We are a consumer toy brand and want a palm-sized quadcopter with a built-in camera, for beginners flying indoors.
It will be made for us under contract. The hand controller and the charging lead already exist.

1. Volume is 200,000 a year. Factory cost aim is US$9 each, without controller and lead.
2. Ready to fly, with blade protection fitted, it fits in 90 x 90 x 32 mm and weighs no more than 21 g.
3. Power rating is 3.7 V and 5.5 W in hover, with 0.07 hours (just over four minutes) of flight on a charge.
4. On a full charge, full thrust is at least 1.5 times the weight.
5. It takes stills, and video of 640 x 480 at 20 frames a second or better, onto the customer's microSD card (15 x 11 x 1.0 mm). The card goes in and out without tools.
6. It answers our 2.4 GHz controller at 20 m in the open.
7. It charges within an hour from our lead: 5 V, with a two-pole JST SH plug of 1.0 mm pitch.
8. Flown into a wall at 0.7 m/s, its blades must not touch the wall or their protection. The customer can take the protection off by hand.
9. Propellers can be replaced at home without soldering.
10. The power switch can be reached from outside, and no wires show.
11. Our colours are green and white. We will not pay for painting.
12. The maker is a toy factory with plastics moulding and hand-assembly benches. Its moulds open in a straight pull, without side slides, and it will not mould housing walls thinner than 0.9 mm.

---

**What has to be lifted**

Flight time and power size the cell. 5.5 W for 0.07 h is 0.385 Wh, or 104 mAh at 3.7 V. I take a 130 mAh lithium polymer pouch, 8 x 17 x 17 mm, with its protection board on the front end. It weighs 3.8 g. Four small motors add 5.4 g. My budget for the whole craft is 17 g, but housing walls of 1.0 mm, just above the factory's minimum, take the estimate to 18.8 g. I use the heavier figure for lift and for bumps.

The cost aim settles the drive. Brushless motors would need a three-phase driver each. A geared brushed motor could turn a larger propeller, but adds a gear pair, a second shaft and its bearings at every corner. A 6 x 12 mm coreless brushed motor with the propeller pressed straight on its shaft needs one transistor, one diode and a resistor that senses its current. Its own two bronze bushes carry the rotor.

The propeller is 31 mm across and the motors stand on a 35 mm square, so neighbouring discs clear each other by 4 mm. With the same margins, the 90 mm limit would allow 36.5 mm propellers. For equal thrust and the same blade shape, torque grows with diameter, so hover current would rise from about 0.38 to 0.44 A a motor. I keep the smaller disc and shorter arms.

I estimate the blade's thrust coefficient at 0.14 and its power coefficient at 0.10; both need a thrust stand. At 32,000 rpm a rotor gives 0.14 x 1.2 x 533² x 0.031⁴ = 0.044 N, so four lift 18 g, close to hover. Torque is then 0.16 mN m. The motor gives 0.50 mN m an ampere and stalls at 0.8 mN m. On a full cell, 0.61 A through 2.2 ohms takes 1.34 V, back voltage takes 2.24 V, and the shared 0.25 ohms of cell and leads takes 0.61 V. That adds up to 4.2 V at about 42,700 rpm, where four rotors lift 32 g.

With all four rotors held on a full cell, 4.2 / (2.2 / 4 + 0.25) = 5.3 A. The cell bears 7.8 A in bursts and its protection cuts off at 7.5 A. Held rotors therefore don't trip it, though one held alone takes 4.2 / (2.2 + 0.25) = 1.71 A and turns 1.71² x 2.2 = 6.4 W into heat. The flight board therefore senses each motor's current across 0.02 ohms, where a held rotor gives 34 mV and full throttle 12 mV, and cuts all four when one stays held; threshold and delay are to be set by test.

**A seam through everything that needs a window**

A deep tub with a lid on top would put the lens, card and charging socket in side walls, and each hole would need a slide. Instead I split the craft flat, 14.5 mm above the feet, and put those openings on that plane. The lens is half in each shell. The card, the charging socket and the guards' feet enter through notches in the upper rim, and the switch knob through one in the lower rim. Both moulds then open straight. The shells are ABS, coloured in the material: green above, white below.

The lower shell carries a battery box whose floor is 2.1 mm above the ground. Under each motor a hollow leg splits into two prongs. The upper shell is a domed X, 8.6 mm high at the crown, with a bell over each motor.

The flight board doubles as the frame. Separate moulded motor carriers would add four pieces and leave the motors loose from the board while their leads are soldered. This 0.8 mm FR4 board ends each arm in a slit ring of 5.92 mm bore, which springs onto the 6.0 mm can. Motors, leads and cell are therefore joined on an open chassis. In the shell, three ribs in each leg grip the can on 5.91 mm and a ledge carries its foot. The upper shell's 6.1 mm bore slides over the can, and its roof stops 0.1 mm above, so a pull on the propeller cannot draw the motor out.

Four 1.2 x 6 mm screws, driven from below, clamp the board between bosses 15.3 mm from the centre. The pods lie well outside the screws, so each also has a snap: a loop on the lower shell catches a lug on the upper one by 0.3 mm. The lower rim is notched 1.9 mm deep behind the loop's posts, so they bend from there and not from the rim. I estimate 3 N to open one, still to be tested.

**Camera above, cell below**

A second board carries the recorder, card socket and camera ribbon. It plugs in 2.5 mm above the flight board, which keeps the footprint short. The card socket hangs beneath it and is 1.28 mm high, leaving 1.22 mm to the flight board for a foam tape, the board's second seat. Four posts in the canopy hold the recorder down, and pins on them take the push and pull of the card. Two ramps on the lower rim lift the card to its socket. Latched, it stands 0.8 mm proud, so a fingertip can release it.

Below, 2.6 mm separates the cell from the flight board. A 1.5 mm cushion and a 2 mm pad fill it in the middle, squeezed by a quarter, and hold the cell down while it can still swell.

Each motor's two 0.4 mm leads run through a duct beside the leg to pads under the arm. The aerial is about 25 mm of stiff wire, standing 5.6 mm above the flight board inside the plastic dome.

**Keeping walls off the blades**

A bump at 0.7 m/s carries ½ x 0.0188 x 0.7² = 4.6 mJ. The rail stands 4.65 mm outside the blade tips, and about 4.4 mm at the balls on its ends. I want a spring, not a rigid hoop. With an estimated 0.55 N/mm, one guard yields √(2 x 4.6 / 0.55) = 4.1 mm and sees about 2.3 N. That puts stress of some 26 MPa in the struts, too near the yield of polypropylene, so the guards are PA6. Guards moulded onto the canopy would save four pieces, but could not come off, and a broken strut would scrap the shell. Mine are four identical pieces, each with two feet that plug in at the seam and snap behind the pod's wall.

The propellers are green PP, which bends when a blade strikes something. Three flats on 0.75 mm grip the 0.8 mm shaft, which enters the hub by 4 mm. At this volume both hands of propeller, the guards and the shells are injection moulded. The foams are die cut.

**Putting it together**

The motors go into the board's rings in a jig, and their leads are soldered. Foam and cell follow, with the switch off. This chassis is pressed into the lower shell by the tops of the cans. The recorder plugs in while the camera drops into its pocket and is glued. The canopy clicks shut, then come screws, propellers, guards and card. With the propellers off, taking out the screws and springing the loops gives access again, but the cell is soldered and is a workshop job.

**Check against the brief**

1. Cost: not costed. Brushed direct drive, slide-free moulds and one guard shape serve the aim, but parts, moulding and assembly must be priced against the US$9 before release.
2. Size: met, 79 x 79 x 28.5 mm against 90 x 90 x 32 mm. Mass: 17 g budgeted and 18.8 g estimated, within 21 g; to be weighed.
3. Power: to be tested, and not yet shown to keep to 5.5 W. Motor terminals take about 3.8 W in hover, but counting the full motor current at cell voltage gives 5.6 W, before the recorder adds 0.7 W. The mean cell current with the motors switched has to be worked out first; if it exceeds the rating, the propeller or the weight must change. Flight time: to be tested, and it hangs on the same sum. In that worst count, with 0.2 A for the recorder, 0.07 h uses nearly the whole charge.
4. Thrust: 32 / 18.8 = 1.7 by calculation; to be tested. It falls to about 1.3 at 3.5 V, so climb is weak near the end of a flight.
5. Card: met for size and tool-free handling; the 11 mm card has an 11.5 mm opening, and a 0.8 mm push releases it. Stills and video: the 0.3 megapixel camera suits 640 x 480. Video is planned at 25 frames a second; both are to be tested. The recorder chip's pin order must be confirmed before boards are ordered.
6. Radio reach: to be tested. The aerial needs trimming on a first sample. Whether the craft answers your controller isn't shown: I need its radio protocol from you before the boards are ordered.
7. Charging: the socket suits the lead. 130 mAh at 0.21 A is 37 minutes plus the final taper; to be tested.
8. Wall bump: to be tested. The margin is small, 4.1 mm of about 4.4 mm at the balls, and above about 0.75 m/s the guard will stop the rotor. This stays open: the stiffness at the rail's ends must be worked out, and the struts thickened if it is too low. Removal by hand: to be tested. A straight pull tightens the feet, so the user must spread the struts.
9. Propellers: met, they are only pressed on. The two hands must go on the right shafts.
10. Switch: met. The knob stands 1.1 mm beyond the board's tongue at the tail. There is no separate emergency stop. The flight board therefore stops all four motors when the throttle is closed, the craft tips over or the radio signal is lost, to be tested with your controller. Wires: met. An open 4 mm hole under each motor would show the ends of its leads, so each leg has a closed floor, 1.0 mm thick and 0.35 mm below the terminals, still moulded in a straight pull.
11. Colours: met, without paint. Black guards and propellers would miss your colours, so the guards are moulded in white and the propellers in green.
12. Factory limits: met for the moulds, which need no slides. Walls: missed in one place, the nose. The general housing wall is 1.0 mm, but plain pods and slimmer bosses would thin to about 0.7 mm beside the inner end of each guard socket and at the corners of the screw recesses. A pad outside the pod adds 0.2 mm beside each socket and leaves 0.95 mm. The lower screw bosses are 4.8 mm across at the top and leave at least 1.0 mm. Both are thickened on the face away from the peg or screw, so that pegs and screws keep their room. At the two front corners of the camera's pocket, where the nose steps in, the draft thins the wall from 0.90 mm at the seam to about 0.77 mm, in both shells. The wider step must reach 0.2 mm further forward, which leaves 0.93 mm; the model doesn't have this yet.

Don't release the craft before cost, hover power and guard stiffness are worked out, tests show that the motors stop as described and the nose has its thicker corners.

design.py (build123d, millimetres) builds the pieces and their assembly, and ends with product, the parts list, where each made piece names the folder of its shop programs. Its other words: bodies: what moves as one, the first standing still; joins: how the copies of a body hold; joints: a tree, each at 0 in the pose drawn; holds_by: the pair that keeps a setting, or hand, or load; stops: copies that meet at the end of a range; cables: drawn only; order: each copy with the way it comes from, and how far; show: about six seconds of the product at work; yearly: how many are made in a year; spec: the ratings, loads, sizes and flows of such a product; drives: what moves each axis; balances: it walks, flies, swims or balances. Part 1 of 2:

FILE: design.py
"""Palm-sized camera quadcopter. The nose points to -y and the craft's left is +x."""
import functools
from math import atan2, cos, degrees, hypot, radians, sin, sqrt, tan

from build123d import *


# Heights count from the seam between the shells. In a pod's own frame x runs outward along its arm.
SEAM = 14.5  # above the feet
SPACING = 35  # from motor to motor
ARM = SPACING / sqrt(2)
WALL = 1.0
DRAFT = 1  # degrees
PLAY = 0.25  # between moulded faces and what they only pass or guide
FLANK_R, WAIST = 15, 10.4  # each flank is an arc; half the width between two of them
FLANK_AT = WAIST + FLANK_R
FLANK_SWEEP = 61  # from the waist to inside the pod

# Top shell
CROWN, CROWN_FALL, FULLNESS = 8.6, 2.4, 2.0  # height in the middle, its fall 20 mm out, 2 for elliptic arms
POD_R, COLLAR_R, COLLAR_Z, POD_TOP, POD_BLEND = 4.95, 4.0, 6.3, 7.8, 1.0
POD_BELL = [(POD_R, 0), (4.85, 2), (4.55, 4), (4.15, 5.6), (COLLAR_R + 0.03, COLLAR_Z + 0.1), (COLLAR_R, POD_TOP)]
CAP_RING_R, CAP_RING_TOP, CAP_HOLE_R = 2.9, 8.5, 1.8
LUG_AT, LUG_R, LUG_FOOT, LUG_LEAD = 3.4, 2.2, -0.8, 0.4
LUG_H, LUG_SLOPE, CATCH = 1.1, 20, 0.3  # the loop's bar bears on the lug's sloping top and keeps the seam shut
LAMP_SLOTS, LAMP_SLOT_W = [((-5.7, 0.8), (-4.9, 1.35)), ((-7.7, 1.0), (-6.7, 1.65))], 0.52
LAMP_SLOT_FOOT = 3.0
PINHOLE, PINHOLE_D = (8.6, -7.6), 1.1
BROW_X, BROW_L, BROW_TOP = 10.8, 16, 5.8
CARD_WINDOW_W, CARD_WINDOW_H, CARD_WINDOW_R = 12.2, 2.9, 0.8
CARD_THROAT_X, CARD_FRAME_W = 9.5, 13.8  # the window narrows to the socket's mouth
NOSE_STEPS = [(8.4, 11.5, 3.95), (7.6, 12.1, 3.7)]  # width, reach, height
BARREL_R, BARREL_Y, LENS_OPENING, LENS_D = 3.55, 14.4, 3.4, 2.7

# Lower shell
TRAY_DEPTH, TRAY_EDGE = 3.5, 0.5
BOX_W, BOX_L, BOX_DEPTH, BOX_CORNER, BOX_EDGE = 20.6, 20, 12.4, 1.4, 0.5
BOX_SLOT_W, BOX_SLOT_PITCH, BOX_SLOT_TOP, BOX_SLOT_BACK = 2.9, 7.7, -6.0, 2.2
VENT_R, VENT_W, VENT_ARC = 4.6, 1.5, 50
LEG_R, LEG_TOP, FOOT_R = 4.0, -4.5, 3.7
PRONG_RIB_W, PRONG_RIB_R = 1.4, 0.8  # inside each prong
LEG_SLOT_W, LEG_SLOT_TOP = 2.8, -7.0  # level with the underside of the floor that hides the motor's leads
PRONG = [(-2.4, LEG_SLOT_TOP), (-1.6, -SEAM), (1.5, -SEAM), (3.9, -7.6)]
DUCT_W, DUCT_REACH, DUCT_DEPTH = 3.4, 6.1, 6.7  # covers the motor's leads
LOOP_T, LOOP_W, LOOP_TOP, LOOP_FOOT, LOOP_WINDOW_W, LOOP_CORNER = 0.9, 5.9, 2.2, -2.5, 3.8, 0.8
LOOP_R0 = LUG_AT + LUG_R - CATCH
LOOP_R1 = LOOP_R0 + LOOP_T
LOOP_DRAFT, LOOP_LEAD, LOOP_ROOT_R = 0.04, 0.5, 0.45  # over a post's height; on the bar; inside a post's root
LOOP_ROOT = -1.9  # the bowl is notched behind each post down to here, so the loop opens with 3 N: 1.3% strain, 2.5% in the root
RAMP_Y, RAMP_W, RAMP_TOP = 3.8, 0.9, 1.1  # two ramps on the sill lift the card to its socket
SCREW_AT, SCREW_D, SCREW_L, SCREW_SEAT = 15.3, 1.2, 6, -1.8  # along the arm
SCREW_PILOT, SCREW_CLEAR, SCREW_RECESS, BOSS_D = 0.95, 1.4, 2.6, 2.8

# Motors: 0612 coreless
MOTOR_D, MOTOR_L, MOTOR_TOP, SHAFT_D, SHAFT_OUT = 6, 12, 6.8, 0.8, 4.5  # the can's top lies under the pod's cap
MOTOR_FOOT = MOTOR_TOP - MOTOR_L
MOTOR_BORE, MOTOR_GRIP, MOTOR_END_PLAY, CRUSH_RIB_R, LEDGE_R = 6.1, 0.09, 0.1, 0.5, 2.0  # three ribs in the leg grip the can; the cap slides over it
RING_SEAT_R, RING_SEAT_W, RING_SEAT_ANGLE = 3.4, 0.9, 100  # two ribs under the board's ring, where the guard's pegs bear on it
CAN_WALL, SLEEVE_D, SLEEVE_L, BUSH_D, BUSH_L, MAGNET_D, MAGNET_L = 0.3, 2.0, 9.2, 1.6, 1.0, 4.0, 7.6
COIL_D, COIL_WALL, COMMUTATOR_D, END_CAP_T, BRUSH_W = 5.1, 0.4, 1.5, 0.7, 0.3

# Propellers, from the blades' plane
PROP_Z, HUB_D, HUB_FOOT, HUB_TOP = 10.7, 3.1, -3.4, 2.4
HUB_BORE, HUB_GRIP, HUB_BORE_DEPTH = 0.85, 0.05, 4.0  # three flats in the bore grip the shaft
GATE_DIMPLE_D, GATE_DIMPLE = 0.9, 0.2  # in the hub's top
BLADE = [  # radius, leading edge, trailing edge, pitch angle, thickness; the root swells into the hub
    (0.9, 1.0, -1.0, 30, 1.6), (1.7, 1.15, -1.15, 29, 1.1), (2.6, 1.35, -1.4, 28, 0.85), (4.5, 1.75, -2.0, 25, 0.8),
    (7, 1.95, -2.55, 21, 0.75), (9.5, 1.95, -2.8, 18, 0.75), (12, 1.75, -2.85, 16, 0.75), (13.8, 1.5, -2.7, 15, 0.72),
    (14.8, 1.2, -2.4, 15, 0.65), (15.5, 0.1, -1.2, 15, 0.45)]
FOIL = [(0.015, 0.3), (0.06, 0.62), (0.15, 0.92), (0.3, 1), (0.5, 1), (0.7, 0.86), (0.86, 0.54), (0.95, 0.34), (0.988, 0.22)]  # shares of chord and thickness
CAMBER = 0.03

# Guards: nylon springs that keep a wall off the blades up to a bump of 0.8 m/s (2.6 N, 30 MPa); a harder one stops the rotor
RAIL_R, RAIL_Z, RAIL_W, RAIL_H, RAIL_SWEEP, RAIL_NECK, BALL_D = 21, 10.2, 1.7, 1.45, 51, 44, 2.25
TAB_FOOT, TAB_TIP, TAB_TOP, TAB_T = 3.3, 1.7, 14.0, 0.9
STRUT_ANGLE, STRUT_W, STRUT_T, STRUT_START, STRUT_KNEE, STRUT_BEND, STRUT_BLEND = 37, 1.8, 1.3, 7.6, 17.0, 4.6, 0.8
# The two feet are a fork. Each peg passes the motor and bears on both shells where it enters the pod's wall and again at its tip.
# A square notch in each foot drops over the wall's edge. The socket holds the peg's tip, so a foot takes 2 N to spring out of it:
# a pull on the rail closes the fork, and only spreading the struts frees the guard.
PEG_Y, PEG_W, PEG_TIP_W, PEG_TIP, PEG_TAPER_X = 3.05, 0.8, 0.55, -1.9, -0.8
PEG_SHOULDER = 0.5
PEG_LEAD, PEG_LEAD_L, PEG_PLAY, PEG_SWING, FORK_GRIP = 0.3, 0.5, 0.05, 0.18, 0.03
NOTCH_X, NOTCH, NOTCH_L, SOCKET_ROOF_Y = 2.45, 0.32, 1.25, 3.4
PEG_PAD, PEG_PAD_TOP, PEG_PAD_L = 0.2, 2.0, 4.0  # outside the pod's wall, which would be 0.7 beside a peg's tip

# Boards and what is on them
BOARD_T, BOARD_TOP, BOARD_GAP = 0.8, 0, 0.25  # flush with the seam
BOARD_Z = BOARD_TOP - BOARD_T
RING_R, RING_BORE, RING_SLIT = 3.75, 5.92, 1.0  # slit, so that it springs onto the can
TONGUE_W, TONGUE_END = 5.5, 10.6  # carries the charging socket through the tail
RAMP_NOTCH_R, RAMP_NOTCH_X = 1.2, 10.35
CAMERA_NOTCH_W, CAMERA_NOTCH_R = 7.5, 1  # the nose edge runs straight behind the camera, to clear its corners
STACK_H, STACK_AT, STACK_SOCKET, STACK_TONGUE = 2.5, (-6.75, 0.25), (3.0, 4.8, 2.0), (1.6, 3.6, 1.2)  # board-to-board connector
RECORDER_L, RECORDER_W, RECORDER_Y, RECORDER_CORNER = 17.6, 13.5, -0.75, 1.5
RECORDER_Z = BOARD_TOP + STACK_H
RECORDER_PINS, PIN_HOLE, POST_D = [(x, RECORDER_Y + y) for x in (-5.8, 5.8) for y in (-5.1, 5.1)], 1.2, 1.9
CARD_L, CARD_W, CARD_T, CARD_RIDGE = 15, 11, 0.76, 1.0  # microSD
CARD_PUSH = 0.8  # pressed flush with the brow it unlatches, and the socket throws it out by 3.5 mm
CARD_END = BROW_X + CARD_PUSH
SOCKET_L, SOCKET_W, SOCKET_H, SOCKET_Y, SOCKET_BACK, SOCKET_FLARE = 14, 13.1, 1.28, -0.65, 0.5, 0.25  # low enough to clear gyro and radio; its ejector lies on the side toward the nose
CAMERA_W, CAMERA_BASE, CAMERA_BACK, CAMERA_BARREL_D = 5, 1.3, 9.4, 4.4
SWITCH, SWITCH_Y, KNOB_W, KNOB_H, KNOB_L, SWITCH_TRAVEL = (6.7, 2.6, 1.4), 7.4, 1.3, 0.8, 3.0, 1.5  # MSK-12C02; the knob stands 1.1 beyond the tongue
SWITCH_PEGS, SWITCH_PEG_HOLE = [(-1.5, 0), (1.5, 0)], 0.9
CHARGE, CHARGE_Y = (4.0, 4.25, 2.9), 8.4  # JST SM02B-SRSS
CELL_W, CELL_L, CELL_H, CELL_HEAD, CELL_HEAD_H = 17, 17, 8, 2, 6.5
CELL_Z = WALL - BOX_DEPTH
CUSHION_W, CUSHION_T = 16, 1.5  # covers the pouch, which has 1.2 mm to swell under the switch and 2.6 under the board
FOAM_W, FOAM_T, FOAM_CORNER = 5.5, 2, 1  # squeezed by a quarter together with the cushion
TAPE_L, TAPE_W, TAPE_T, TAPE_AT = 3, 3.5, 1.5, (7.6, -5.4)  # the recorder's second seat, on bare board, squeezed 19%
RIBBON_SOCKET, RIBBON_Y, RIBBON_T = (7.0, 2.9, 1.0), -5.2, 0.2
CARD_SOCKET_X, CARD_Z = CARD_END - CARD_L - CARD_PUSH - SOCKET_BACK + SOCKET_L / 2, RECORDER_Z - (SOCKET_H + CARD_T) / 2

# Where the leads are soldered
LEAD_D, CELL_LEAD_D = 0.4, 0.9
TERMINAL_X, TERMINAL_Y, TERMINAL_L = -1.2, 0.85, 0.45  # under the motor's end cap
MOTOR_PAD_X, MOTOR_PAD_Y, LAMP_X = -4.4, 0.65, -6.4  # in the pod's frame
CELL_PAD_X, CELL_PAD_Y = 1.1, -7.7
AERIAL_PAD, AERIAL_ANCHOR, AERIAL_Y, AERIAL_Z = (8.9, 6.7), (-6.7, 8.9), 7.0, 5.6

UP = (Align.CENTER, Align.CENTER, Align.MIN)
DOWN = (Align.CENTER, Align.CENTER, Align.MAX)
PODS = [Rot(0, 0, angle) * Pos(ARM, 0, 0) for angle in (-45, -135, 135, 45)]  # front left, front right, rear right, rear left
SCREWS = [pod * Pos(SCREW_AT - ARM, 0, 0) for pod in PODS]
FLANKS = [(0, FLANK_AT), (0, -FLANK_AT), (FLANK_AT, 0), (-FLANK_AT, 0)]


def canopy_height(x, y, wall):
    """The canopy rises from the four flanks, in elliptic arches, to a ridge along each arm."""
    rear, front, left, right = (max(hypot(x - a, y - b) - FLANK_R - wall, 0) for a, b in FLANKS)
    off_ridge = abs(rear * front - left * right) / (rear * front + left * right)
    ridge = CROWN - wall - CROWN_FALL * (hypot(x, y) / 20) ** 2
    return ridge * max(1 - off_ridge ** FULLNESS, 0) ** (1 / FULLNESS)


@functools.cache
def canopy(wall=0.0):
    """The domed X, or the room inside a wall: half an arm is lofted through sections square to its flank, then mirrored and patterned."""
    sections = []
    for k in range(14):
        angle = radians(FLANK_SWEEP * k / 13)
        near, far = FLANK_R + wall, FLANK_AT / (sin(angle) + cos(angle))
        spots = [near + (far - near) * (1 - cos(radians(7.5 * i))) for i in range(13)]
        plan = [(r * sin(angle), FLANK_AT - r * cos(angle)) for r in spots]
        points = [(x, y, canopy_height(x, y, wall) if i else 0) for i, (x, y) in enumerate(plan)]
        sections.append(Edge.make_spline(points, parameters=list(range(13))))
    skin = Shell.make_loft([Wire([s]) for s in sections]).face()
    foot, ridge = sections[-1] @ 0, sections[-1] @ 1
    below = Vector(ridge.X, ridge.Y, 0)
    end = Face(Wire([sections[-1], Edge.make_line(ridge, below), Edge.make_line(below, foot)]))
    faces = [f.rotate(Axis.Z, 90 * k) for half in (skin, end) for f in (half, half.mirror(Plane.YZ)) for k in range(4)]
    floor = Face(Wire([e for f in faces for e in f.edges() if abs((e @ 0.5).Z) < 1e-5]))
    return Solid(Shell([*faces, floor])).fix()


@functools.cache
def pod_cap(wall=0.0):
    """The bell over a motor with its collar and ring, or the room inside a wall."""
    with BuildPart() as cap:
        with BuildSketch(Plane.XZ):
            with BuildLine():
                if wall:
                    bore, roof = MOTOR_BORE / 2 + WALL - wall, MOTOR_TOP + MOTOR_END_PLAY + WALL - wall
                    TangentArc((POD_R - wall, 0), (bore, COLLAR_Z - 0.7), tangent=(-0.02, 1))
                    Polyline((bore, COLLAR_Z - 0.7), (bore, roof), (0, roof), (0, 0), (POD_R - wall, 0))
                else:
                    Spline(*POD_BELL, tangents=[(-0.02, 1), (-0.02, 1)])
                    Polyline(POD_BELL[-1], (CAP_RING_R, POD_TOP), (CAP_RING_R - 0.05, CAP_RING_TOP),
                             (0, CAP_RING_TOP), (0, 0), (POD_R, 0))
            make_face()
            if not wall:
                fillet([v for v in vertices() if v.Y > COLLAR_Z + 1 and v.X > 1 and abs(v.X - CAP_RING_R) > 0.01], 0.35)
        revolve(axis=Axis.Z)
        if wall == WALL:  # a roof over each of the guard's pegs
            with BuildSketch():
                Rectangle(2 * POD_R, 2 * SOCKET_ROOF_Y)
            extrude(amount=CROWN, taper=DRAFT, mode=Mode.INTERSECT)
    return cap.part


@functools.cache
def crush_ribs(length):
    """Three ribs that stand on a bore's floor, each with a lead-in on top"""
    with BuildPart() as ribs:
        with PolarLocations((MOTOR_D - MOTOR_GRIP) / 2 + CRUSH_RIB_R, 3):
            Cylinder(CRUSH_RIB_R, length, align=UP)
            with Locations((0, 0, length)):
                Cone(CRUSH_RIB_R, 0.1, 0.8, align=UP)
    return ribs.part


@functools.cache
def nose(side):
    """Half of the camera's stepped block and round barrel, above the seam (1) or below it (-1)."""
    with BuildPart() as half:
        with BuildSketch():
            with BuildLine():
                Polyline((0, -BOX_L / 2), (BARREL_R, -BOX_L / 2), (BARREL_R, 0.3 - BARREL_Y), (LENS_OPENING / 2, -BARREL_Y), (0, -BARREL_Y), close=True)
            make_face()
            fillet(vertices().group_by(Axis.X)[-1].sort_by(Axis.Y)[0], 0.35)
        revolve(axis=Axis.Y, revolution_arc=-180 * side)
        for width, reach, height in NOSE_STEPS:
            with BuildSketch():
                with Locations((0, -reach)):
                    RectangleRounded(width, reach - WAIST + 2, 0.5, align=(Align.CENTER, Align.MIN))
            extrude(amount=side * height, taper=2 * DRAFT)
    return half.part


@functools.cache
def camera_pocket():
    """The room for the camera, half in each shell."""
    with BuildPart() as pocket:
        with Locations((0, -CAMERA_BACK - CAMERA_BASE - PLAY / 2, 0)):
            Box(CAMERA_W + 1.4, 3, CAMERA_W + PLAY, align=(Align.CENTER, Align.MIN, Align.CENTER))
        with BuildSketch(Plane.XZ.offset(CAMERA_BACK)):
            Circle((CAMERA_BARREL_D + PLAY) / 2)
        extrude(amount=BARREL_Y - WALL - CAMERA_BACK)
        with BuildSketch(Plane.XZ.offset(CAMERA_BACK)):
            Circle(LENS_OPENING / 2)
        extrude(amount=BARREL_Y)
    return pocket.part


@functools.cache
def brow(wall=0.0):
    """The hood over the memory card in the left flank, or the room inside a wall."""
    with BuildPart() as hood:
        with BuildSketch(Plane.XZ):
            with BuildLine():
                knee, back = (BROW_X - wall - 0.1, CARD_WINDOW_H), (BROW_X - 4, BROW_TOP - wall)
                Line((BROW_X - wall, 0), knee)
                TangentArc(knee, back, tangent=(-0.1, CARD_WINDOW_H))
                Polyline(back, (back[0], 0), (BROW_X - wall, 0))
            make_face()
        extrude(amount=BROW_L / 2, both=True)
    return hood.part


@functools.cache
def lamp_slots():
    """Two chevrons of slots over each arm's lamp, and the recording lamp's pinhole."""
    with BuildPart() as slots:
        with BuildSketch(Plane.XY.offset(LAMP_SLOT_FOOT)):
            with Locations(*PODS):
                for side in (1, -1):
                    for (x0, y0), (x1, y1) in LAMP_SLOTS:
                        SlotCenterPoint(((x0 + x1) / 2, side * (y0 + y1) / 2), (x1, side * y1), LAMP_SLOT_W - 0.06)
            with Locations(PINHOLE):
                Circle(PINHOLE_D / 2)
        extrude(amount=CROWN - LAMP_SLOT_FOOT, taper=-0.8 * DRAFT)
    return slots.part


def card_frame():
    """Kept solid round the card's window"""
    with BuildPart() as frame:
        with BuildSketch(), Locations((CARD_THROAT_X, 0)):
            Rectangle(5, CARD_FRAME_W, align=(Align.MIN, Align.CENTER))
        extrude(amount=CROWN, taper=-DRAFT)
    return frame.part


@functools.cache
def top_windows():
    """Notches in the top shell's rim: for the card, the charging socket and the guards' pegs."""
    with BuildPart() as windows:
        throat = (CARD_W + 2 * PLAY, CARD_Z + CARD_T + PLAY, CARD_WINDOW_R / 2)
        mouth = (CARD_WINDOW_W, CARD_WINDOW_H, CARD_WINDOW_R)
        for x, (width, height, corner) in ((CARD_THROAT_X - 0.2, throat), (CARD_THROAT_X, throat), (BROW_X - 0.2, mouth), (BROW_X + 2.5, mouth)):
            with BuildSketch(Plane.YZ.offset(x)):
                RectangleRounded(width, 2 * height, corner)
        loft(ruled=True)
        with Locations((0, WAIST, 0)):
            Box(CHARGE[0] + 2 * PLAY, 4, BOARD_TOP + CHARGE[2] + PLAY, align=UP)
        # the pegs' sockets, whose floor is the lower shell's rim and the board's ring
        with BuildSketch():
            inner, outer, catch, end, flank = PEG_Y + NOTCH + FORK_GRIP, PEG_Y + PEG_W, NOTCH_X + PEG_PLAY, PEG_TIP - 2 * PEG_PLAY, POD_R + PLAY
            socket = [(end, PEG_Y - PLAY), (catch, PEG_Y - PLAY), (catch, inner), (POD_R, inner), (POD_R, flank), (PEG_SHOULDER, flank),
                      (PEG_SHOULDER, outer + PEG_SWING), (PEG_TAPER_X, outer + PEG_SWING / 2), (end, PEG_Y + PEG_TIP_W + PEG_PLAY)]
            with Locations(*PODS):
                Polygon(socket, align=None)
                Polygon([(x, -y) for x, y in reversed(socket)], align=None)
        extrude(amount=STRUT_T + PEG_PLAY)
    return windows.part


@functools.cache
def lug():
    """The catch for the lower shell's loop. Its lead-in hangs outside that shell's rim."""
    with BuildPart() as catch:
        with BuildSketch(Plane.XZ):
            root, skirt, tip, slope = POD_R - WALL / 2, POD_R + 0.15, LUG_AT + LUG_R + 0.1, tan(radians(LUG_SLOPE))
            Polygon((root, 0), (skirt, 0), (skirt, LUG_FOOT), (tip - LUG_LEAD, LUG_FOOT), (tip, LUG_FOOT + 2 * LUG_LEAD),
                    (tip, LUG_H - (tip - LOOP_R0) * slope), (root, LUG_H + (LOOP_R0 - root) * slope), align=None)
        revolve(axis=Axis.Z)
        with Locations((LUG_AT, 0)):
            Cylinder(LUG_R, CROWN, mode=Mode.INTERSECT)
    return catch.part


@functools.cache
def peg_pads():
    """They thicken the pod's wall from outside, beside the sockets of the guard's pegs."""
    with BuildPart() as pads:
        with BuildSketch(Plane.XZ):
            root, face = POD_R - WALL / 2, POD_R + PEG_PAD
            Polygon((root, 0), (face, 0), (face - 0.05, PEG_PAD_TOP), (root, PEG_PAD_TOP + 0.7), align=None)
        revolve(axis=Axis.Z)
        with BuildSketch():
            with Locations((PEG_SHOULDER + 0.5, 0)):
                Rectangle(PEG_PAD_L, 4 * POD_R, align=(Align.MAX, Align.CENTER))
        extrude(amount=CROWN, taper=DRAFT, mode=Mode.INTERSECT)
    return pads.part


def screw_bosses():
    """They bear on the flight board and end inside the canopy's wall all round"""
    with BuildPart() as bosses:
        with Locations(*[s * Pos(0, 0, BOARD_TOP) for s in SCREWS]):
            Cone(BOSS_D / 2, BOSS_D / 2 + 0.1, canopy_height(SCREW_AT / sqrt(2), SCREW_AT / sqrt(2), 0) - BOARD_TOP, align=UP)
        add(canopy(WALL / 2), mode=Mode.INTERSECT)
    return bosses.part


@functools.cache
def make_top_shell():
    with BuildPart() as shell:
        add(canopy())
        with Locations(*PODS):
            add(pod_cap())
        fillet([e for e in shell.edges().filter_by(GeomType.BSPLINE) if (e @ 0.5).Z > 0.5
                and len({f.geom_type for f in shell.faces() if e in f.edges()}) == 2], POD_BLEND)
        add(nose(1))
        add(brow())
        with Locations(*PODS):
            add(lug())
            add(peg_pads())
        # hollow
        add(canopy(WALL) - card_frame(), mode=Mode.SUBTRACT)
        add(brow(WALL) - card_frame(), mode=Mode.SUBTRACT)
        add(camera_pocket(), mode=Mode.SUBTRACT)
        with Locations(*PODS):
            add(pod_cap(WALL), mode=Mode.SUBTRACT)
            Cylinder(CAP_HOLE_R, CROWN + 1, align=UP, mode=Mode.SUBTRACT)
        # screw bosses and their pilot holes
        add(screw_bosses())
        with Locations(*[s * Pos(0, 0, BOARD_TOP) for s in SCREWS]):
            height = canopy_height(SCREW_AT / sqrt(2), SCREW_AT / sqrt(2), WALL) - BOARD_TOP
            Cone(SCREW_PILOT / 2 + 0.02, SCREW_PILOT / 2 - 0.05, height - 0.4, align=UP, mode=Mode.SUBTRACT)
            Cone(SCREW_D / 2 + 0.05, SCREW_PILOT / 2 - 0.05, 0.35, align=UP, mode=Mode.SUBTRACT)
        # posts that keep the recorder on its connector and tape, and pins that take the card's push and pull
        pin = (PIN_HOLE - PLAY) / 2
        for x, y in RECORDER_PINS:
            with Locations((x, y, RECORDER_Z + BOARD_T)):
                Cone(POST_D / 2, POST_D / 2 + 0.06, canopy_height(x, y, WALL / 2) - RECORDER_Z - BOARD_T, align=UP)
                Cylinder(pin, BOARD_T / 2, align=DOWN)
            with Locations((x, y, RECORDER_Z + BOARD_T / 2)):
                Cone(pin - PLAY, pin, PLAY, align=DOWN)
        add(lamp_slots(), mode=Mode.SUBTRACT)
        add(top_windows(), mode=Mode.SUBTRACT)
    return shell.part


@functools.cache
def tray(wall=0.0):
    """The lower shell's X with its drafted flanks, or the room inside a wall."""
    depth, lean = TRAY_DEPTH - wall, (TRAY_DEPTH - wall) * tan(radians((1.5 if wall else 3) * DRAFT))
    with BuildPart(mode=Mode.PRIVATE) as flank:
        with BuildSketch(Plane.XZ):
            r = FLANK_R + wall
            Polygon((0, 0), (0, -depth - 1), (r + 2, -depth - 1), (r + 2, -depth), (r + lean, -depth), (r, 0), align=None)
            fillet(vertices().sort_by_distance((r + lean, -depth, 0))[0], 0.25 if wall else TRAY_EDGE)
        revolve(axis=Axis.Z)
    with BuildPart() as cross:
        Cylinder(ARM - 2.5, depth, align=DOWN)
        with Locations(*FLANKS):
            add(flank.part, mode=Mode.SUBTRACT)
    return cross.part


@functools.cache
def battery_box(wall=0.0):
    with BuildPart() as box:
        with BuildSketch(Plane.XY.offset(-1.5)):
            RectangleRounded(BOX_W - 2 * wall, BOX_L - 2 * wall, BOX_CORNER - wall)
        extrude(amount=1.5 + wall - BOX_DEPTH, taper=DRAFT)
        fillet(box.edges().group_by(Axis.Z)[0], 0.2 if wall else BOX_EDGE)
    return box.part


def loop_window():
    """The opening under a loop's bar, outside the bowl."""
    with BuildPart() as window:
        with Locations((0, 0, LUG_H)):
            Box(LOOP_R1 + 1, LOOP_WINDOW_W, 6, align=(Align.MIN, Align.CENTER, Align.MAX))
        Cylinder(POD_R + 0.05, 12, mode=Mode.SUBTRACT)
    return window.part


@functools.cache
def loop_gap():
    """The room inside a loop, with the bar's lead-in, the posts' draft and the radius at their root."""
    with BuildPart() as gap:
        with BuildSketch(Plane.XZ):
            root = (LOOP_R0 - LOOP_DRAFT, LOOP_ROOT)
            Polygon((RING_SEAT_R, LOOP_ROOT), root, (LOOP_R0, LOOP_TOP - LOOP_LEAD), (LOOP_R0 + CATCH, LOOP_TOP), (RING_SEAT_R, LOOP_TOP), align=None)
            fillet(vertices().sort_by_distance((*root, 0))[0], LOOP_ROOT_R)
        revolve(axis=Axis.Z)
    return gap.part


def loop_reliefs():
    """The notches in the bowl that free a loop's two posts"""
    with BuildPart() as reliefs:
        with BuildSketch(Plane.YZ):
            with Locations(*[(side * (LOOP_W + LOOP_WINDOW_W) / 4, 0) for side in (1, -1)]):
                Trapezoid((LOOP_W - LOOP_WINDOW_W) / 2 + 3 * LOOP_DRAFT, 0.1 - LOOP_ROOT, 90 - DRAFT, rotation=180, align=(Align.CENTER, Align.MIN))
        extrude(amount=LOOP_R1)
        add(loop_gap(), mode=Mode.INTERSECT)
    return reliefs.part


@functools.cache
def leg():
    """The bowl under a pod with its leg of two ribbed prongs, the duct for the leads and the loop that catches the top shell."""
    with BuildPart() as part:
        with BuildSketch(Plane.XZ):
            with BuildLine():
                TangentArc((POD_R, 0), (LEG_R + 0.15, LEG_TOP + 0.3), tangent=(-0.02, -1))
                Polyline((LEG_R + 0.15, LEG_TOP + 0.3), (LEG_R, LEG_TOP), (FOOT_R, -SEAM), (FOOT_R - WALL + 0.05, -SEAM),
                         (FOOT_R - WALL - 0.03, LEG_SLOT_TOP), (0, LEG_SLOT_TOP), (0, 0), (POD_R, 0))
            make_face()
            fillet(vertices().group_by(Axis.Y)[0].sort_by(Axis.X)[-1], 0.4)
        revolve(axis=Axis.Z)
        with BuildSketch(Plane.XZ):
            Polygon((-POD_R, LEG_SLOT_TOP), (-POD_R, -SEAM - 1), (PRONG[1][0], -SEAM - 1), PRONG[1], PRONG[0], align=None)
            Polygon(PRONG[3], PRONG[2], (PRONG[2][0], -SEAM - 1), (POD_R, -SEAM - 1), (POD_R, PRONG[3][1]), align=None)
        extrude(amount=POD_R, both=True, mode=Mode.SUBTRACT)
        with BuildSketch(Plane.YZ):
            with Locations((0, LEG_SLOT_TOP)):
                Trapezoid(LEG_SLOT_W + 0.4, 8, 90 - 1.5 * DRAFT, align=(Align.CENTER, Align.MAX))
        extrude(amount=POD_R, mode=Mode.SUBTRACT)
        with BuildPart():
            for z, width, reach in ((MOTOR_FOOT - WALL, PRONG_RIB_W, PRONG_RIB_R), (-SEAM, PRONG_RIB_W - 0.25, FOOT_R - 1.6)):
                with BuildSketch(Plane.XY.offset(z)), Locations((0, reach)):
                    Rectangle(width, FOOT_R - WALL / 2 - reach, align=(Align.CENTER, Align.MIN))
            loft()
            mirror(about=Plane.XZ)
        with BuildSketch(Plane.XY.offset(0.3 - TRAY_DEPTH)):
            with Locations((-DUCT_REACH, 0)):
                RectangleRounded(DUCT_REACH - LEDGE_R, DUCT_W, 0.7, align=(Align.MIN, Align.CENTER))
        extrude(amount=TRAY_DEPTH - 0.3 - DUCT_DEPTH, taper=DRAFT)
        with BuildPart():
            with BuildSketch(Plane.XZ):
                root = POD_R - 0.7
                Polygon((root, LOOP_FOOT - 0.7), (LOOP_R1 - 0.3, LOOP_FOOT), (LOOP_R1 - LOOP_DRAFT, LOOP_ROOT), (LOOP_R1, 0),
                        (LOOP_R1 - LOOP_DRAFT / 2, LOOP_TOP - 0.2), (LOOP_R1 - 0.2, LOOP_TOP), (root, LOOP_TOP), align=None)
            revolve(axis=Axis.Z)
            add(loop_gap(), mode=Mode.SUBTRACT)
            with BuildSketch(Plane.YZ), Locations((0, LOOP_TOP + 0.05)):
                RectangleRounded(LOOP_W, 8, LOOP_CORNER, align=(Align.CENTER, Align.MAX))
            extrude(amount=2 * LOOP_R1, mode=Mode.INTERSECT)
            with Locations((0, 0, LUG_H)):
                Box(4 * LOOP_R1, LOOP_WINDOW_W, 8, align=DOWN, mode=Mode.SUBTRACT)
    return part.part


@functools.cache
def leg_room():
    """Inside the bowl: room for the board's ring, the motor's lead-in, bore and ledge, and the way for its leads."""
    bore, under_ring = MOTOR_BORE / 2, (POD_R - WALL - 0.02, BOARD_Z - PLAY)
    with BuildPart() as room:
        with BuildSketch(Plane.XZ):
            with BuildLine():
                Polyline((POD_R - WALL, 0), under_ring, (bore + 0.3, LEG_TOP + 1.4), (bore + 0.03, LEG_TOP + 0.8), (bore, MOTOR_FOOT), (LEDGE_R, MOTOR_FOOT),
                         (LEDGE_R - 0.05, LEG_SLOT_TOP + WALL), (0, LEG_SLOT_TOP + WALL), (0, 0), close=True)
            make_face()
        revolve(axis=Axis.Z)
        with BuildSketch(Plane.XY.offset(-1)):
            with Locations((WALL - DUCT_REACH, 0)):
                RectangleRounded(DUCT_REACH - WALL - 1, DUCT_W - 2 * WALL + 0.1, 0.3, align=(Align.MIN, Align.CENTER))
        extrude(amount=1.95 - DUCT_DEPTH, taper=DRAFT)
        with Locations((0, 0, MOTOR_FOOT)):
            add(crush_ribs(1.4), mode=Mode.SUBTRACT)
        with Locations(*[Rot(0, 0, side * RING_SEAT_ANGLE) * Pos(RING_SEAT_R, 0, BOARD_Z) for side in (1, -1)]):
            Box(WALL, RING_SEAT_W, TRAY_DEPTH, align=(Align.MIN, Align.CENTER, Align.MAX), mode=Mode.SUBTRACT)
        add(loop_reliefs())
    return room.part


def switch_window():
    """The notch in the tail for the switch's knob and the board's tongue"""
    with BuildPart() as window:
        with Locations((0, WAIST, 0)):
            Box(TONGUE_W + 2 * PLAY, 4, SWITCH[2] / 2 + KNOB_H / 2 + PLAY - BOARD_Z, align=DOWN)
    return window.part


@functools.cache
def make_lower_shell():
    with BuildPart() as shell:
        add(tray())
        add(battery_box())
        add(nose(-1))
        with Locations(*PODS):
            add(leg())
        # hollow
        add(tray(WALL), mode=Mode.SUBTRACT)
        add(battery_box(WALL), mode=Mode.SUBTRACT)
        add(camera_pocket(), mode=Mode.SUBTRACT)
        with Locations(*PODS):
            add(leg_room(), mode=Mode.SUBTRACT)
        # screw bosses, which carry the flight board
        with Locations(*[s * Pos(0, 0, BOARD_Z) for s in SCREWS]):
            Cone(SCREW_RECESS / 2 + 1.15, SCREW_RECESS / 2 + 1.1, TRAY_DEPTH + BOARD_Z - 0.8, align=DOWN)
            Cylinder(SCREW_CLEAR / 2, TRAY_DEPTH, align=DOWN, mode=Mode.SUBTRACT)
        with Locations(*[s * Pos(0, 0, SCREW_SEAT) for s in SCREWS]):
            Cylinder(SCREW_RECESS / 2, TRAY_DEPTH, align=DOWN, mode=Mode.SUBTRACT)
        # ramps for the card, each on a rib down the wall
        with BuildSketch(*[Plane.XZ.offset(side * RAMP_Y) for side in (1, -1)]):
            sill, floor = WAIST - WALL / 4, WALL / 2 - TRAY_DEPTH
            Polygon((CARD_THROAT_X - 0.05, floor), (sill, floor), (sill, 0), (BROW_X - 0.05, 0), (CARD_THROAT_X + 0.1, RAMP_TOP), (CARD_THROAT_X, RAMP_TOP), align=None)
        extrude(amount=RAMP_W / 2, both=True)
        # slots in the front of the battery box
        with BuildSketch(Plane.XZ.offset(BOX_L / 2 - BOX_SLOT_BACK)):
            with Locations(*[(side * BOX_SLOT_PITCH / 2, BOX_SLOT_TOP) for side in (1, -1)]):
                Trapezoid(BOX_SLOT_W + 0.15, 7, 90 - DRAFT, align=(Align.CENTER, Align.MAX))
        extrude(amount=BOX_SLOT_BACK + 1, mode=Mode.SUBTRACT)
        # vents in its floor
        with BuildSketch(Plane.XY.offset(-BOX_DEPTH)):
            for angle in (45, 135, 225, 315):
                SlotArc(Edge.make_circle(VENT_R, start_angle=angle - VENT_ARC / 2, end_angle=angle + VENT_ARC / 2), VENT_W)
        extrude(amount=2 * WALL, mode=Mode.SUBTRACT)
        add(switch_window(), mode=Mode.SUBTRACT)
    return shell.part


def blade_section(radius, lead, trail, pitch, thickness, hand):
    """A cambered aerofoil; hand is 1 for a blade that turns anticlockwise."""
    c, s = cos(radians(pitch)), sin(radians(pitch))
    chord = (lead - trail) / c
    shares = [(0, 0), *FOIL, (1, 0), *[(along, -up) for along, up in reversed(FOIL)]]
    outline = [(lead / c - along * chord, up * thickness / 2 + 4 * CAMBER * chord * along * (1 - along)) for along, up in shares]
    points = [(radius, hand * (a * c - b * s), a * s + b * c) for a, b in outline]
    return Face(Wire([Edge.make_spline(points, periodic=True, parameters=list(range(len(points) + 1)))]))


@functools.cache
def propeller(hand):
    with BuildPart() as prop:
        with BuildSketch(Plane.XZ):
            with BuildLine():
                r = HUB_D / 2
                Polyline((r, HUB_TOP - r), (r, -0.9), (r - 0.12, HUB_FOOT), (0, HUB_FOOT), (0, HUB_TOP))
                RadiusArc((0, HUB_TOP), (r, HUB_TOP - r), r)
            make_face()
        revolve(axis=Axis.Z)
        blade = loft([blade_section(*row, hand) for row in BLADE], mode=Mode.PRIVATE)
        with PolarLocations(0, 2, start_angle=90):
            add(blade)
        with BuildSketch(Plane.XY.offset(HUB_FOOT)):
            Circle(HUB_BORE / 2)
            RegularPolygon((SHAFT_D - HUB_GRIP) / 2, 3, major_radius=False, mode=Mode.INTERSECT)
        extrude(amount=HUB_BORE_DEPTH, mode=Mode.SUBTRACT)
        with Locations((0, 0, HUB_FOOT)):
            Cone(HUB_BORE / 2 + 0.2, HUB_BORE / 2 - 0.1, 0.35, align=UP, mode=Mode.SUBTRACT)
        with Locations((0, 0, HUB_TOP)):
            Cone(GATE_DIMPLE_D / 2 - 0.05, GATE_DIMPLE_D / 2, GATE_DIMPLE, align=DOWN, mode=Mode.SUBTRACT)
    return prop.part


def make_propeller_cw():
    return propeller(-1)


def make_propeller_ccw():
    return propeller(1)


STRUT_LINE = [(STRUT_START, STRUT_T), (STRUT_KNEE, STRUT_T), (RAIL_R - RAIL_W / 2 + 0.1, RAIL_Z)]  # its upper face


@functools.cache
def make_guard():
    with BuildPart(mode=Mode.PRIVATE) as half:
        # rail, narrowing to the ball at its end
        with BuildSketch(Plane.XZ):
            with Locations((RAIL_R, RAIL_Z)):
                RectangleRounded(RAIL_W, RAIL_H, 0.55)
        revolve(axis=Axis.Z, revolution_arc=RAIL_NECK)
        for angle, size in ((RAIL_NECK, 1), (RAIL_SWEEP - 1, 0.6)):
            with BuildSketch(Plane.XZ.rotated((0, 0, angle))):
                with Locations((RAIL_R, RAIL_Z)):
                    RectangleRounded(RAIL_W * size, RAIL_H * size, 0.55 * size)
        loft()
        with Locations(Rot(0, 0, RAIL_SWEEP) * Pos(RAIL_R, 0, RAIL_Z)):
            Sphere(BALL_D / 2)
        # strut
        turn = Rot(0, 0, STRUT_ANGLE)
        with BuildLine(Plane.XZ.rotated((0, 0, STRUT_ANGLE))) as path:
            FilletPolyline(*STRUT_LINE, radius=STRUT_BEND)
        with BuildSketch(Plane.YZ.rotated((0, 0, STRUT_ANGLE)).offset(STRUT_START)):
            w = STRUT_W / 2
            Polygon((-w, STRUT_T), (-w, STRUT_T - 0.5), (0.3 - w, 0), (w - 0.3, 0), (w, STRUT_T - 0.5), (w, STRUT_T), align=None)
        sweep(path=path.line)
        # its blend into the rail
        (knee, low), (rim, high) = STRUT_LINE[1:]
        with BuildSketch(turn * Pos(rim, 0, high) * Rot(0, -degrees(atan2(high - low, rim - knee)), 0) * Pos(-RAIL_H / 3, 0, -0.05)):
            Rectangle(2 * STRUT_BLEND, STRUT_W + 2 * STRUT_BLEND - 0.1)
            with Locations(*[(-STRUT_BLEND, side * (w + STRUT_BLEND - 0.05)) for side in (1, -1)]):
                Circle(STRUT_BLEND, mode=Mode.SUBTRACT)
        extrude(amount=-0.7)
        # its foot runs beside the pod's loop and ends in the notch and the peg
        inner, outer = ((turn * Pos(STRUT_START, side * w, 0)).position for side in (-1, 1))
        with BuildPart():
            with BuildSketch():
                Polygon((inner.X, inner.Y), (outer.X, outer.Y), (NOTCH_X, POD_R - 0.05), (PEG_SHOULDER, POD_R - 0.2), (PEG_SHOULDER, PEG_Y + PEG_W),
                        (PEG_TAPER_X, PEG_Y + PEG_W), (PEG_TIP, PEG_Y + PEG_TIP_W), (PEG_TIP, PEG_Y + 0.2), (PEG_TIP + PEG_LEAD_L, PEG_Y),
                        (NOTCH_X, PEG_Y), (NOTCH_X, PEG_Y + NOTCH), (NOTCH_X + NOTCH_L, PEG_Y + NOTCH), (NOTCH_X + NOTCH_L + NOTCH, PEG_Y),
                        (LOOP_R1, PEG_Y), align=None)
            extrude(amount=STRUT_T)
            with BuildSketch(Plane.XZ):  # lead-in above and below
                Polygon((PEG_TIP, PEG_LEAD), (PEG_TIP + PEG_LEAD_L, 0), (STRUT_KNEE, 0), (STRUT_KNEE, STRUT_T), (PEG_TIP + PEG_LEAD_L, STRUT_T), (PEG_TIP, STRUT_T - PEG_LEAD), align=None)
            extrude(amount=STRUT_KNEE, both=True, mode=Mode.INTERSECT)
    with BuildPart() as guard:
        add(half.part)
        mirror(about=Plane.XZ)
        # tab in the middle of the rail
        with BuildSketch(Plane.XY.offset(RAIL_Z)):
            with Locations((RAIL_R, 0)):
                Rectangle(TAB_T + 0.2, TAB_FOOT)
        with BuildSketch(Plane.XY.offset(TAB_TOP)):
            with Locations((RAIL_R, 0)):
                Rectangle(TAB_T - 0.1, TAB_TIP)
        loft()
        fillet(guard.edges().group_by(Axis.Z)[-1].sort_by(Axis.Y)[::3], 0.8)
    return guard.part


@functools.cache
def make_flight_board():
    """The X-shaped board is also the frame: each arm has a screw hole and ends in a slit ring that grips its motor."""
    with BuildPart() as board:
        with BuildSketch():
            Circle(ARM - 2.5)
            with Locations(*FLANKS):
                Circle(FLANK_R + WALL + BOARD_GAP, mode=Mode.SUBTRACT)
            with Locations(*PODS):
                Circle(RING_R)
            fillet(vertices().group_by(SortBy.DISTANCE)[0], 1)
            Rectangle(TONGUE_W, TONGUE_END, align=(Align.CENTER, Align.MIN))
            with Locations((0, SWITCH_Y)), Locations(*SWITCH_PEGS):
                Circle(SWITCH_PEG_HOLE / 2, mode=Mode.SUBTRACT)
            with Locations(*PODS):
                Circle(RING_BORE / 2, mode=Mode.SUBTRACT)
                Rectangle(POD_R, RING_SLIT, align=(Align.MIN, Align.CENTER), mode=Mode.SUBTRACT)
            with Locations((RAMP_NOTCH_X, RAMP_Y), (RAMP_NOTCH_X, -RAMP_Y)):
                Circle(RAMP_NOTCH_R, mode=Mode.SUBTRACT)
            with Locations((0, BOARD_GAP - CAMERA_BACK)):
                RectangleRounded(CAMERA_NOTCH_W, CAMERA_W, CAMERA_NOTCH_R, align=(Align.CENTER, Align.MAX), mode=Mode.SUBTRACT)
            with Locations(*SCREWS):
                Circle(SCREW_CLEAR / 2, mode=Mode.SUBTRACT)
        extrude(amount=BOARD_T)
    return board.part


def make_recorder_board():
    with BuildPart() as board:
        with BuildSketch():
            with Locations((0, RECORDER_Y)):
                RectangleRounded(RECORDER_L, RECORDER_W, RECORDER_CORNER)
            with Locations(*RECORDER_PINS):
                Circle(PIN_HOLE / 2, mode=Mode.SUBTRACT)
        extrude(amount=BOARD_T)
    return board.part


def make_foam_pad():
    with BuildPart() as pad:
        with BuildSketch():
            RectangleRounded(FOAM_W, FOAM_W, FOAM_CORNER)
        extrude(amount=FOAM_T)
    return pad.part


def make_cell_cushion():
    with BuildPart() as cushion:
        with BuildSketch():
            RectangleRounded(CUSHION_W, CELL_L - CELL_HEAD, FOAM_CORNER)
        extrude(amount=CUSHION_T)
    return cushion.part


def make_foam_tape():
    with BuildPart() as tape:
        with BuildSketch():
            RectangleRounded(TAPE_L, TAPE_W, FOAM_CORNER)
        extrude(amount=TAPE_T)
    return tape.part


def sleeve(outer, inner, top, foot):
    with BuildPart() as part:
        with BuildSketch(Plane.XY.offset(foot)):
            Circle(outer / 2)
            Circle(inner / 2, mode=Mode.SUBTRACT)
        extrude(amount=top - foot)
    return part.part


# The bought motor's parts count down from the can's top face
def make_motor_can():
    """The steel can is the magnetic return; its central sleeve carries magnet and bushes."""
    with BuildPart() as can:
        Cylinder(MOTOR_D / 2, MOTOR_L, align=DOWN)
        fillet(can.edges().group_by(Axis.Z)[-1], CAN_WALL)
        add(sleeve(MOTOR_D - 2 * CAN_WALL, SLEEVE_D, -CAN_WALL, -MOTOR_L), mode=Mode.SUBTRACT)
        with Locations((0, 0, -SLEEVE_L)):
            Cylinder(SLEEVE_D, MOTOR_L, align=DOWN, mode=Mode.SUBTRACT)
        Hole(BUSH_D / 2)
    return can.part


def make_motor_magnet():
    return sleeve(MAGNET_D, SLEEVE_D, MAGNET_L - SLEEVE_L, -SLEEVE_L)


def make_motor_bush():
    return sleeve(BUSH_D, SHAFT_D + 0.03, 0, -BUSH_L)


def make_motor_end_cap():
    with BuildPart() as cap:
        with Locations((0, 0, -MOTOR_L)):
            Cylinder(MOTOR_D / 2 - CAN_WALL, END_CAP_T, align=UP)
            with Locations((TERMINAL_X, TERMINAL_Y), (TERMINAL_X, -TERMINAL_Y)):
                Box(BRUSH_W, BRUSH_W, END_CAP_T, align=UP, mode=Mode.SUBTRACT)
    return cap.part


def make_motor_brush():
    """A terminal through the end cap with a leaf that lies against the commutator."""
    with BuildPart() as brush:
        with Locations((0, 0, -MOTOR_L - TERMINAL_L)):
            Box(BRUSH_W, BRUSH_W, TERMINAL_L + END_CAP_T + 0.9, align=UP)
        with Locations((0, 0, END_CAP_T + 0.9 - MOTOR_L)):
            Box(0.6 - TERMINAL_X, 2 * TERMINAL_Y - COMMUTATOR_D, 0.5, align=(Align.MIN, Align.CENTER, Align.MAX))
    return brush.part


def make_motor_shaft():
    with BuildPart() as shaft:
        with Locations((0, 0, SHAFT_OUT)):
            Cylinder(SHAFT_D / 2, SHAFT_OUT + MOTOR_L - END_CAP_T, align=DOWN)
        chamfer(shaft.edges().filter_by(GeomType.CIRCLE), 0.12)
    return shaft.part


def make_motor_winding():
    """The self-supporting copper cup on its hub, with the commutator beneath."""
    with BuildPart() as winding:
        add(sleeve(COIL_D, COIL_D - 2 * COIL_WALL, -3 * CAN_WALL, -SLEEVE_L - 0.1))
        add(sleeve(COIL_D, SHAFT_D, -SLEEVE_L - 0.1, -SLEEVE_L - 0.7))
        add(sleeve(COMMUTATOR_D, SHAFT_D, -SLEEVE_L - 0.7, END_CAP_T + 0.2 - MOTOR_L))
    return winding.part


def make_cell():
    with BuildPart() as pouch:
        with Locations((0, CELL_HEAD / 2, 0)):
            Box(CELL_W, CELL_L - CELL_HEAD, CELL_H, align=UP)
        fillet(pouch.edges().filter_by(Axis.Y), 1.5)
    return pouch.part


def make_cell_head():
    """The protection board, folded on the pouch's end and wrapped in yellow tape."""
    with BuildPart() as head:
        with Locations((0, (CELL_HEAD - CELL_L) / 2, 0)):
            Box(CELL_W, CELL_HEAD, CELL_HEAD_H, align=UP)
        fillet(head.edges().group_by(Axis.Y)[0].sort_by(Axis.Z)[0], 0.9 * CELL_HEAD)
    return head.part


def make_camera():
    """Sensor base and lens holder, looking along z."""
    with BuildPart() as camera:
        Box(CAMERA_W, CAMERA_W, CAMERA_BASE, align=UP)
        Cylinder(CAMERA_BARREL_D / 2, BARREL_Y - WALL - CAMERA_BACK, align=UP)
        Cylinder((LENS_OPENING - PLAY) / 2, BARREL_Y - CAMERA_BACK - 0.05, align=UP)
        with Locations((0, 0, BARREL_Y - WALL - CAMERA_BACK)):
            Cylinder(LENS_D / 2, WALL, align=UP, mode=Mode.SUBTRACT)
    return camera.part


def make_lens():
    with BuildPart() as lens:
        with BuildSketch(Plane.XZ):
            with BuildLine():
                Polyline((LENS_D / 2, WALL - 0.3), (LENS_D / 2, 0), (0, 0), (0, WALL + 0.1))
                TangentArc((0, WALL + 0.1), (LENS_D / 2, WALL - 0.3), tangent=(1, 0))
            make_face()
        revolve(axis=Axis.Z)
    return lens.part


def make_ribbon_socket():
    with BuildPart() as socket:
        Box(*RIBBON_SOCKET, align=UP)
        with Locations((0, -RIBBON_SOCKET[1] / 2, RIBBON_SOCKET[2] / 2)):
            Box(5.6, 4, RIBBON_T + 0.1, mode=Mode.SUBTRACT)  # ten ways at 0.5 mm
    return socket.part


def make_stack_socket():
    """Board-to-board socket, two rows of five ways at 0.5 mm, with a lead-in."""
    with BuildPart() as socket:
        Box(*STACK_SOCKET, align=UP)
        with Locations((0, 0, STACK_SOCKET[2])):
            Box(STACK_TONGUE[0] - 0.02, STACK_TONGUE[1] + 0.04, STACK_TONGUE[2] + 0.1, align=DOWN, mode=Mode.SUBTRACT)
        chamfer(socket.faces().sort_by(Axis.Z)[-1].inner_wires()[0].edges(), 0.3)
    return socket.part


def make_stack_plug():
    """Its plug, hanging under the recorder."""
    with BuildPart() as plug:
        base = STACK_H - STACK_SOCKET[2]
        Box(*STACK_SOCKET[:2], base, align=DOWN)
        with Locations((0, 0, -base)):
            Box(*STACK_TONGUE, align=DOWN)
        chamfer(plug.edges().group_by(Axis.Z)[0], 0.2)
    return plug.part


def make_card_socket():
    """Push-push socket for a microSD card, with a flared mouth, hanging under its board."""
    with BuildPart() as socket:
        with Locations((0, SOCKET_Y, 0)):
            Box(SOCKET_L, SOCKET_W, SOCKET_H, align=DOWN)
        with Locations((SOCKET_BACK, 0, -SOCKET_H / 2)):
            Box(SOCKET_L, CARD_W + 0.1, CARD_T - 0.02, mode=Mode.SUBTRACT)
        chamfer(socket.faces().sort_by(Axis.X)[-1].inner_wires()[0].edges(), SOCKET_FLARE)
        with BuildSketch(Plane.XZ), Locations((SOCKET_L / 2, -SOCKET_H)):  # room for the card's ridge when it is pressed, with the same flare
            Polygon((0, 0), (0, SOCKET_H / 2), (-CARD_PUSH - SOCKET_H / 2, SOCKET_H / 2), (-CARD_PUSH, 0), align=None)
        extrude(amount=CARD_W / 2 - 0.6, both=True, mode=Mode.SUBTRACT)
    return socket.part


def make_card():
    """microSD, 15 x 11, contacts up, with its keyed side and finger ridge."""
    with BuildPart() as card:
        with BuildSketch():
            w = CARD_W / 2
            Polygon((0, -w), (0, w), (-CARD_L, w), (-CARD_L, 1.3 - w), (-9.9, 1.3 - w), (-8.6, -w), align=None)
            fillet(vertices().group_by(Axis.X)[-1], 0.8)
        extrude(amount=CARD_T)
        with Locations((-1, 0, CARD_T)):
            Box(1.6, CARD_W - 1.6, CARD_RIDGE, align=DOWN)
    return card.part


def make_switch():
    with BuildPart() as switch:
        Box(*SWITCH, align=DOWN)
        with Locations(*SWITCH_PEGS):
            Cylinder(0.375, 0.5, align=UP)
        with Locations((0, 0.3, -SWITCH[2] / 2)):
            Box(KNOB_W + SWITCH_TRAVEL, SWITCH[1], KNOB_H + 0.06, mode=Mode.SUBTRACT)
            Box(2 * KNOB_W + SWITCH_TRAVEL, 1.06, KNOB_H + 0.06, mode=Mode.SUBTRACT)
    return switch.part

def make_switch_slider():
    with BuildPart() as slider:
        with Locations((0, 0.3, -SWITCH[2] / 2)):
            Box(2 * KNOB_W, 1, KNOB_H)
            Box(KNOB_W, SWITCH[1] / 2 + KNOB_L - 0.3, KNOB_H, align=(Align.CENTER, Align.MIN, Align.CENTER))
        chamfer(slider.edges().group_by(Axis.Y)[-1].filter_by(Axis.Z), 0.1)
    return slider.part


def make_charging_socket():
    """Keyed two-pole socket, JST SH, 1.0 mm pitch."""
    with BuildPart() as socket:
        Box(*CHARGE, align=UP)
        with Locations((0, 1, 1.55)):
            Box(CHARGE[0] - 1, CHARGE[1], 1.9, mode=Mode.SUBTRACT)
            with Locations((0.5, -1, 0.3), (-0.5, -1, 0.3)):
                Box(0.2, CHARGE[1] - 1.6, 0.5)
    return socket.part


def make_screw():
    """Thread-forming screw, pan head with a cross recess."""
    with BuildPart() as screw:
        Cylinder(1.15, 1.0, align=UP)
        fillet(screw.edges().group_by(Axis.Z)[-1], 0.4)
        Cylinder(SCREW_D / 2, SCREW_L - 1, align=DOWN)
        with Locations((0, 0, 1 - SCREW_L)):
            Cone(0.1, SCREW_D / 2, 1, align=DOWN)
        with Locations((0, 0, 1.0)), PolarLocations(0, 2, angular_range=180):
            Box(1.3, 0.3, 1.0, mode=Mode.SUBTRACT)
    return screw.part


BLADE_ANGLES = (38, -38, 44, -43)
ROTORS = ("front left", "front right", "rear right", "rear left")  # clockwise and anticlockwise in turn
seam = Pos(0, 0, SEAM)

if __name__ == "__main__":
    motors = [seam * pod * Pos(0, 0, MOTOR_TOP) for pod in PODS]
    hubs = [Pos(pod.position.X, pod.position.Y, SEAM + PROP_Z) * Rot(0, 0, angle - 90) for pod, angle in zip(PODS, BLADE_ANGLES)]
    can, magnet, bush, end_cap, brush = make_motor_can(), make_motor_magnet(), make_motor_bush(), make_motor_end_cap(), make_motor_brush()
    shaft, winding, screw = make_motor_shaft(), make_motor_winding(), make_screw()
    assembly = Compound(children=[
        seam * make_lower_shell(),  # Lower shell-1
        seam * make_top_shell(),  # Top shell-1
        *[hub * make_propeller_cw() for hub in hubs[0::2]],  # Propeller CW
        *[hub * make_propeller_ccw() for hub in hubs[1::2]],  # Propeller CCW
        *[seam * pod * make_guard() for pod in PODS],  # Guard
        *[motor * can for motor in motors],  # Motor can
        *[motor * magnet for motor in motors],  # Motor magnet
        *[motor * Pos(0, 0, z) * bush for motor in motors for z in (0, BUSH_L - SLEEVE_L)],  # Motor bush
        *[motor * end_cap for motor in motors],  # Motor end cap
        *[motor * Pos(TERMINAL_X, side * TERMINAL_Y, 0) * brush for motor in motors for side in (1, -1)],  # Motor brush
        *[motor * shaft for motor in motors],  # Motor shaft
        *[motor * winding for motor in motors],  # Motor winding
        seam * Pos(0, 0, BOARD_Z) * make_flight_board(),  # Flight board-1
        seam * Pos(0, SWITCH_Y, BOARD_Z) * make_switch(),  # Switch-1
        seam * Pos(-SWITCH_TRAVEL / 2, SWITCH_Y, BOARD_Z) * make_switch_slider(),  # Switch slider-1
        seam * Pos(0, CHARGE_Y, BOARD_TOP) * make_charging_socket(),  # Charging socket-1
        seam * Pos(0, 0, BOARD_Z - FOAM_T) * make_foam_pad(),  # Foam pad-1
        seam * Pos(0, CELL_HEAD / 2, CELL_Z + CELL_H) * make_cell_cushion(),  # Cell cushion-1
        seam * Pos(0, 0, CELL_Z) * make_cell(),  # Cell-1
        seam * Pos(0, 0, CELL_Z) * make_cell_head(),  # Cell head-1
        seam * Pos(*STACK_AT, BOARD_TOP) * make_stack_socket(),  # Stack socket-1
        seam * Pos(*STACK_AT, RECORDER_Z) * make_stack_plug(),  # Stack plug-1
        seam * Pos(0, 0, RECORDER_Z) * make_recorder_board(),  # Recorder board-1
        seam * Pos(CARD_SOCKET_X, 0, RECORDER_Z) * make_card_socket(),  # Card socket-1
        seam * Pos(*TAPE_AT, RECORDER_Z - SOCKET_H - TAPE_T) * make_foam_tape(),  # Foam tape-1
        seam * Pos(CARD_END, 0, CARD_Z) * make_card(),  # Memory card-1
        seam * Pos(0, RIBBON_Y, RECORDER_Z + BOARD_T) * make_ribbon_socket(),  # Ribbon socket-1
        seam * Pos(0, -CAMERA_BACK, 0) * Rot(90, 0, 0) * make_camera(),  # Camera-1
        seam * Pos(0, WALL - BARREL_Y, 0) * Rot(90, 0, 0) * make_lens(),  # Lens-1
        *[seam * place * Pos(0, 0, SCREW_SEAT) * Rot(180, 0, 0) * screw for place in SCREWS],  # Screw
    ])


def cable(d, finish, points, frame=Location()):
    """A lead on the airframe through (point, direction) pairs, given in a frame on the seam."""
    place = seam * frame
    return {"d": d, "finish": finish,
            "through": [["airframe", list((place * Pos(*at)).position), list((Rot(*place.orientation) * Pos(*way)).position)] for at, way in points]}


def motor_lead(pod, side, colour):
    low = MOTOR_FOOT - TERMINAL_L / 2
    return cable(LEAD_D, f"{colour} plastic", [
        ((TERMINAL_X, side * TERMINAL_Y, low), (-1, -side * 0.5, 0)), ((MOTOR_PAD_X + 1.5, side * 0.3, low), (-1, 0, 0)),
        ((MOTOR_PAD_X, side * 0.3, low + 1.5), (0, 0, 1)), ((MOTOR_PAD_X, side * MOTOR_PAD_Y, BOARD_Z), (0, 0, 1))], pod)


def cell_lead(side, colour):
    low = CELL_Z + CELL_HEAD_H + CELL_LEAD_D / 2
    return cable(CELL_LEAD_D, f"{colour} plastic", [
        ((side * 7.5, CELL_PAD_Y, low), (-side, 0, 0)), ((side * (CELL_PAD_X + 3.2), CELL_PAD_Y, low), (-side, 0, 0)),
        ((side * CELL_PAD_X, CELL_PAD_Y, BOARD_Z), (0, 0, 1))])


def aerial():
    """A quarter wave of solid wire, formed on a jig: it stands in the dome behind the recorder, and an idle pad holds its far end."""
    (x0, y0), (x1, y1), knee = AERIAL_PAD, AERIAL_ANCHOR, 1.8
    return cable(LEAD_D, "grey plastic", [
        ((x0, y0, BOARD_TOP), (0, 0, 1)), ((x0, y0, AERIAL_Z - knee), (0, 0, 1)), ((x0 - knee, AERIAL_Y, AERIAL_Z), (-1, 0, 0)),
        ((x1 + 2 * knee, AERIAL_Y, AERIAL_Z), (-1, 0, 0)), ((x1, y1, AERIAL_Z - 1.5 * knee), (0, 0, -1)), ((x1, y1, BOARD_TOP), (0, 0, -1))])


def motor_parts(n):
    return [f"Motor {part}-{n}" for part in ("can", "magnet", "end cap", "shaft", "winding")] + \
           [f"Motor {part}-{k}" for part in ("bush", "brush") for k in (2 * n - 1, 2 * n)]


MOTOR = "coreless brushed motor 0612, 3.7 V 0.65 A, 2.2 ohms, 68000 rpm free, 43000 rpm under load"
CELL = "lithium polymer cell 8 x 17 x 17, 3.7 V 130 mAh, 30C discharge, 60C burst, 2C charge, with a 7.5 A protection board that has its own thermistor"
CAMERA = "camera module 0.3 megapixel GC032A, 5 x 5, with ribbon"
SLIDE_SWITCH = "slide switch MSK-12C02 with detent and 3 mm knob"
PROPELLERS = ("Propeller CW-1", "Propeller CCW-1", "Propeller CW-2", "Propeller CCW-2")
ABOVE, BELOW = [0, 0, 1], [0, 0, -1]


def spin(*turns):
    return {name: 360 * n * (1 if k % 2 else -1) for k, (name, n) in enumerate(zip(ROTORS, turns))}


product = {
    "name": "Mini camera quadcopter",
    "yearly": 200000,
    "pieces": {
        "Lower shell": {"folder": "lower_shell", "material": "ABS", "finish": "#f4f4f4 plastic"},
        "Top shell": {"folder": "top_shell", "material": "ABS", "finish": "#86c42c plastic"},
        "Propeller CW": {"folder": "propeller_cw", "material": "PP", "finish": "#86c42c plastic"},
        "Propeller CCW": {"folder": "propeller_ccw", "material": "PP", "finish": "#86c42c plastic"},
        "Guard": {"folder": "guard", "material": "PA6", "finish": "#f4f4f4 plastic"},
        "Flight board": {"folder": "flight_board", "material": "FR4", "finish": "#1c4f78 plastic"},  # solder mask on both boards
        "Recorder board": {"folder": "recorder_board", "material": "FR4", "finish": "#1e6b3a plastic"},
        "Foam pad": {"folder": "foam_pad", "material": "foam", "finish": "black foam"},
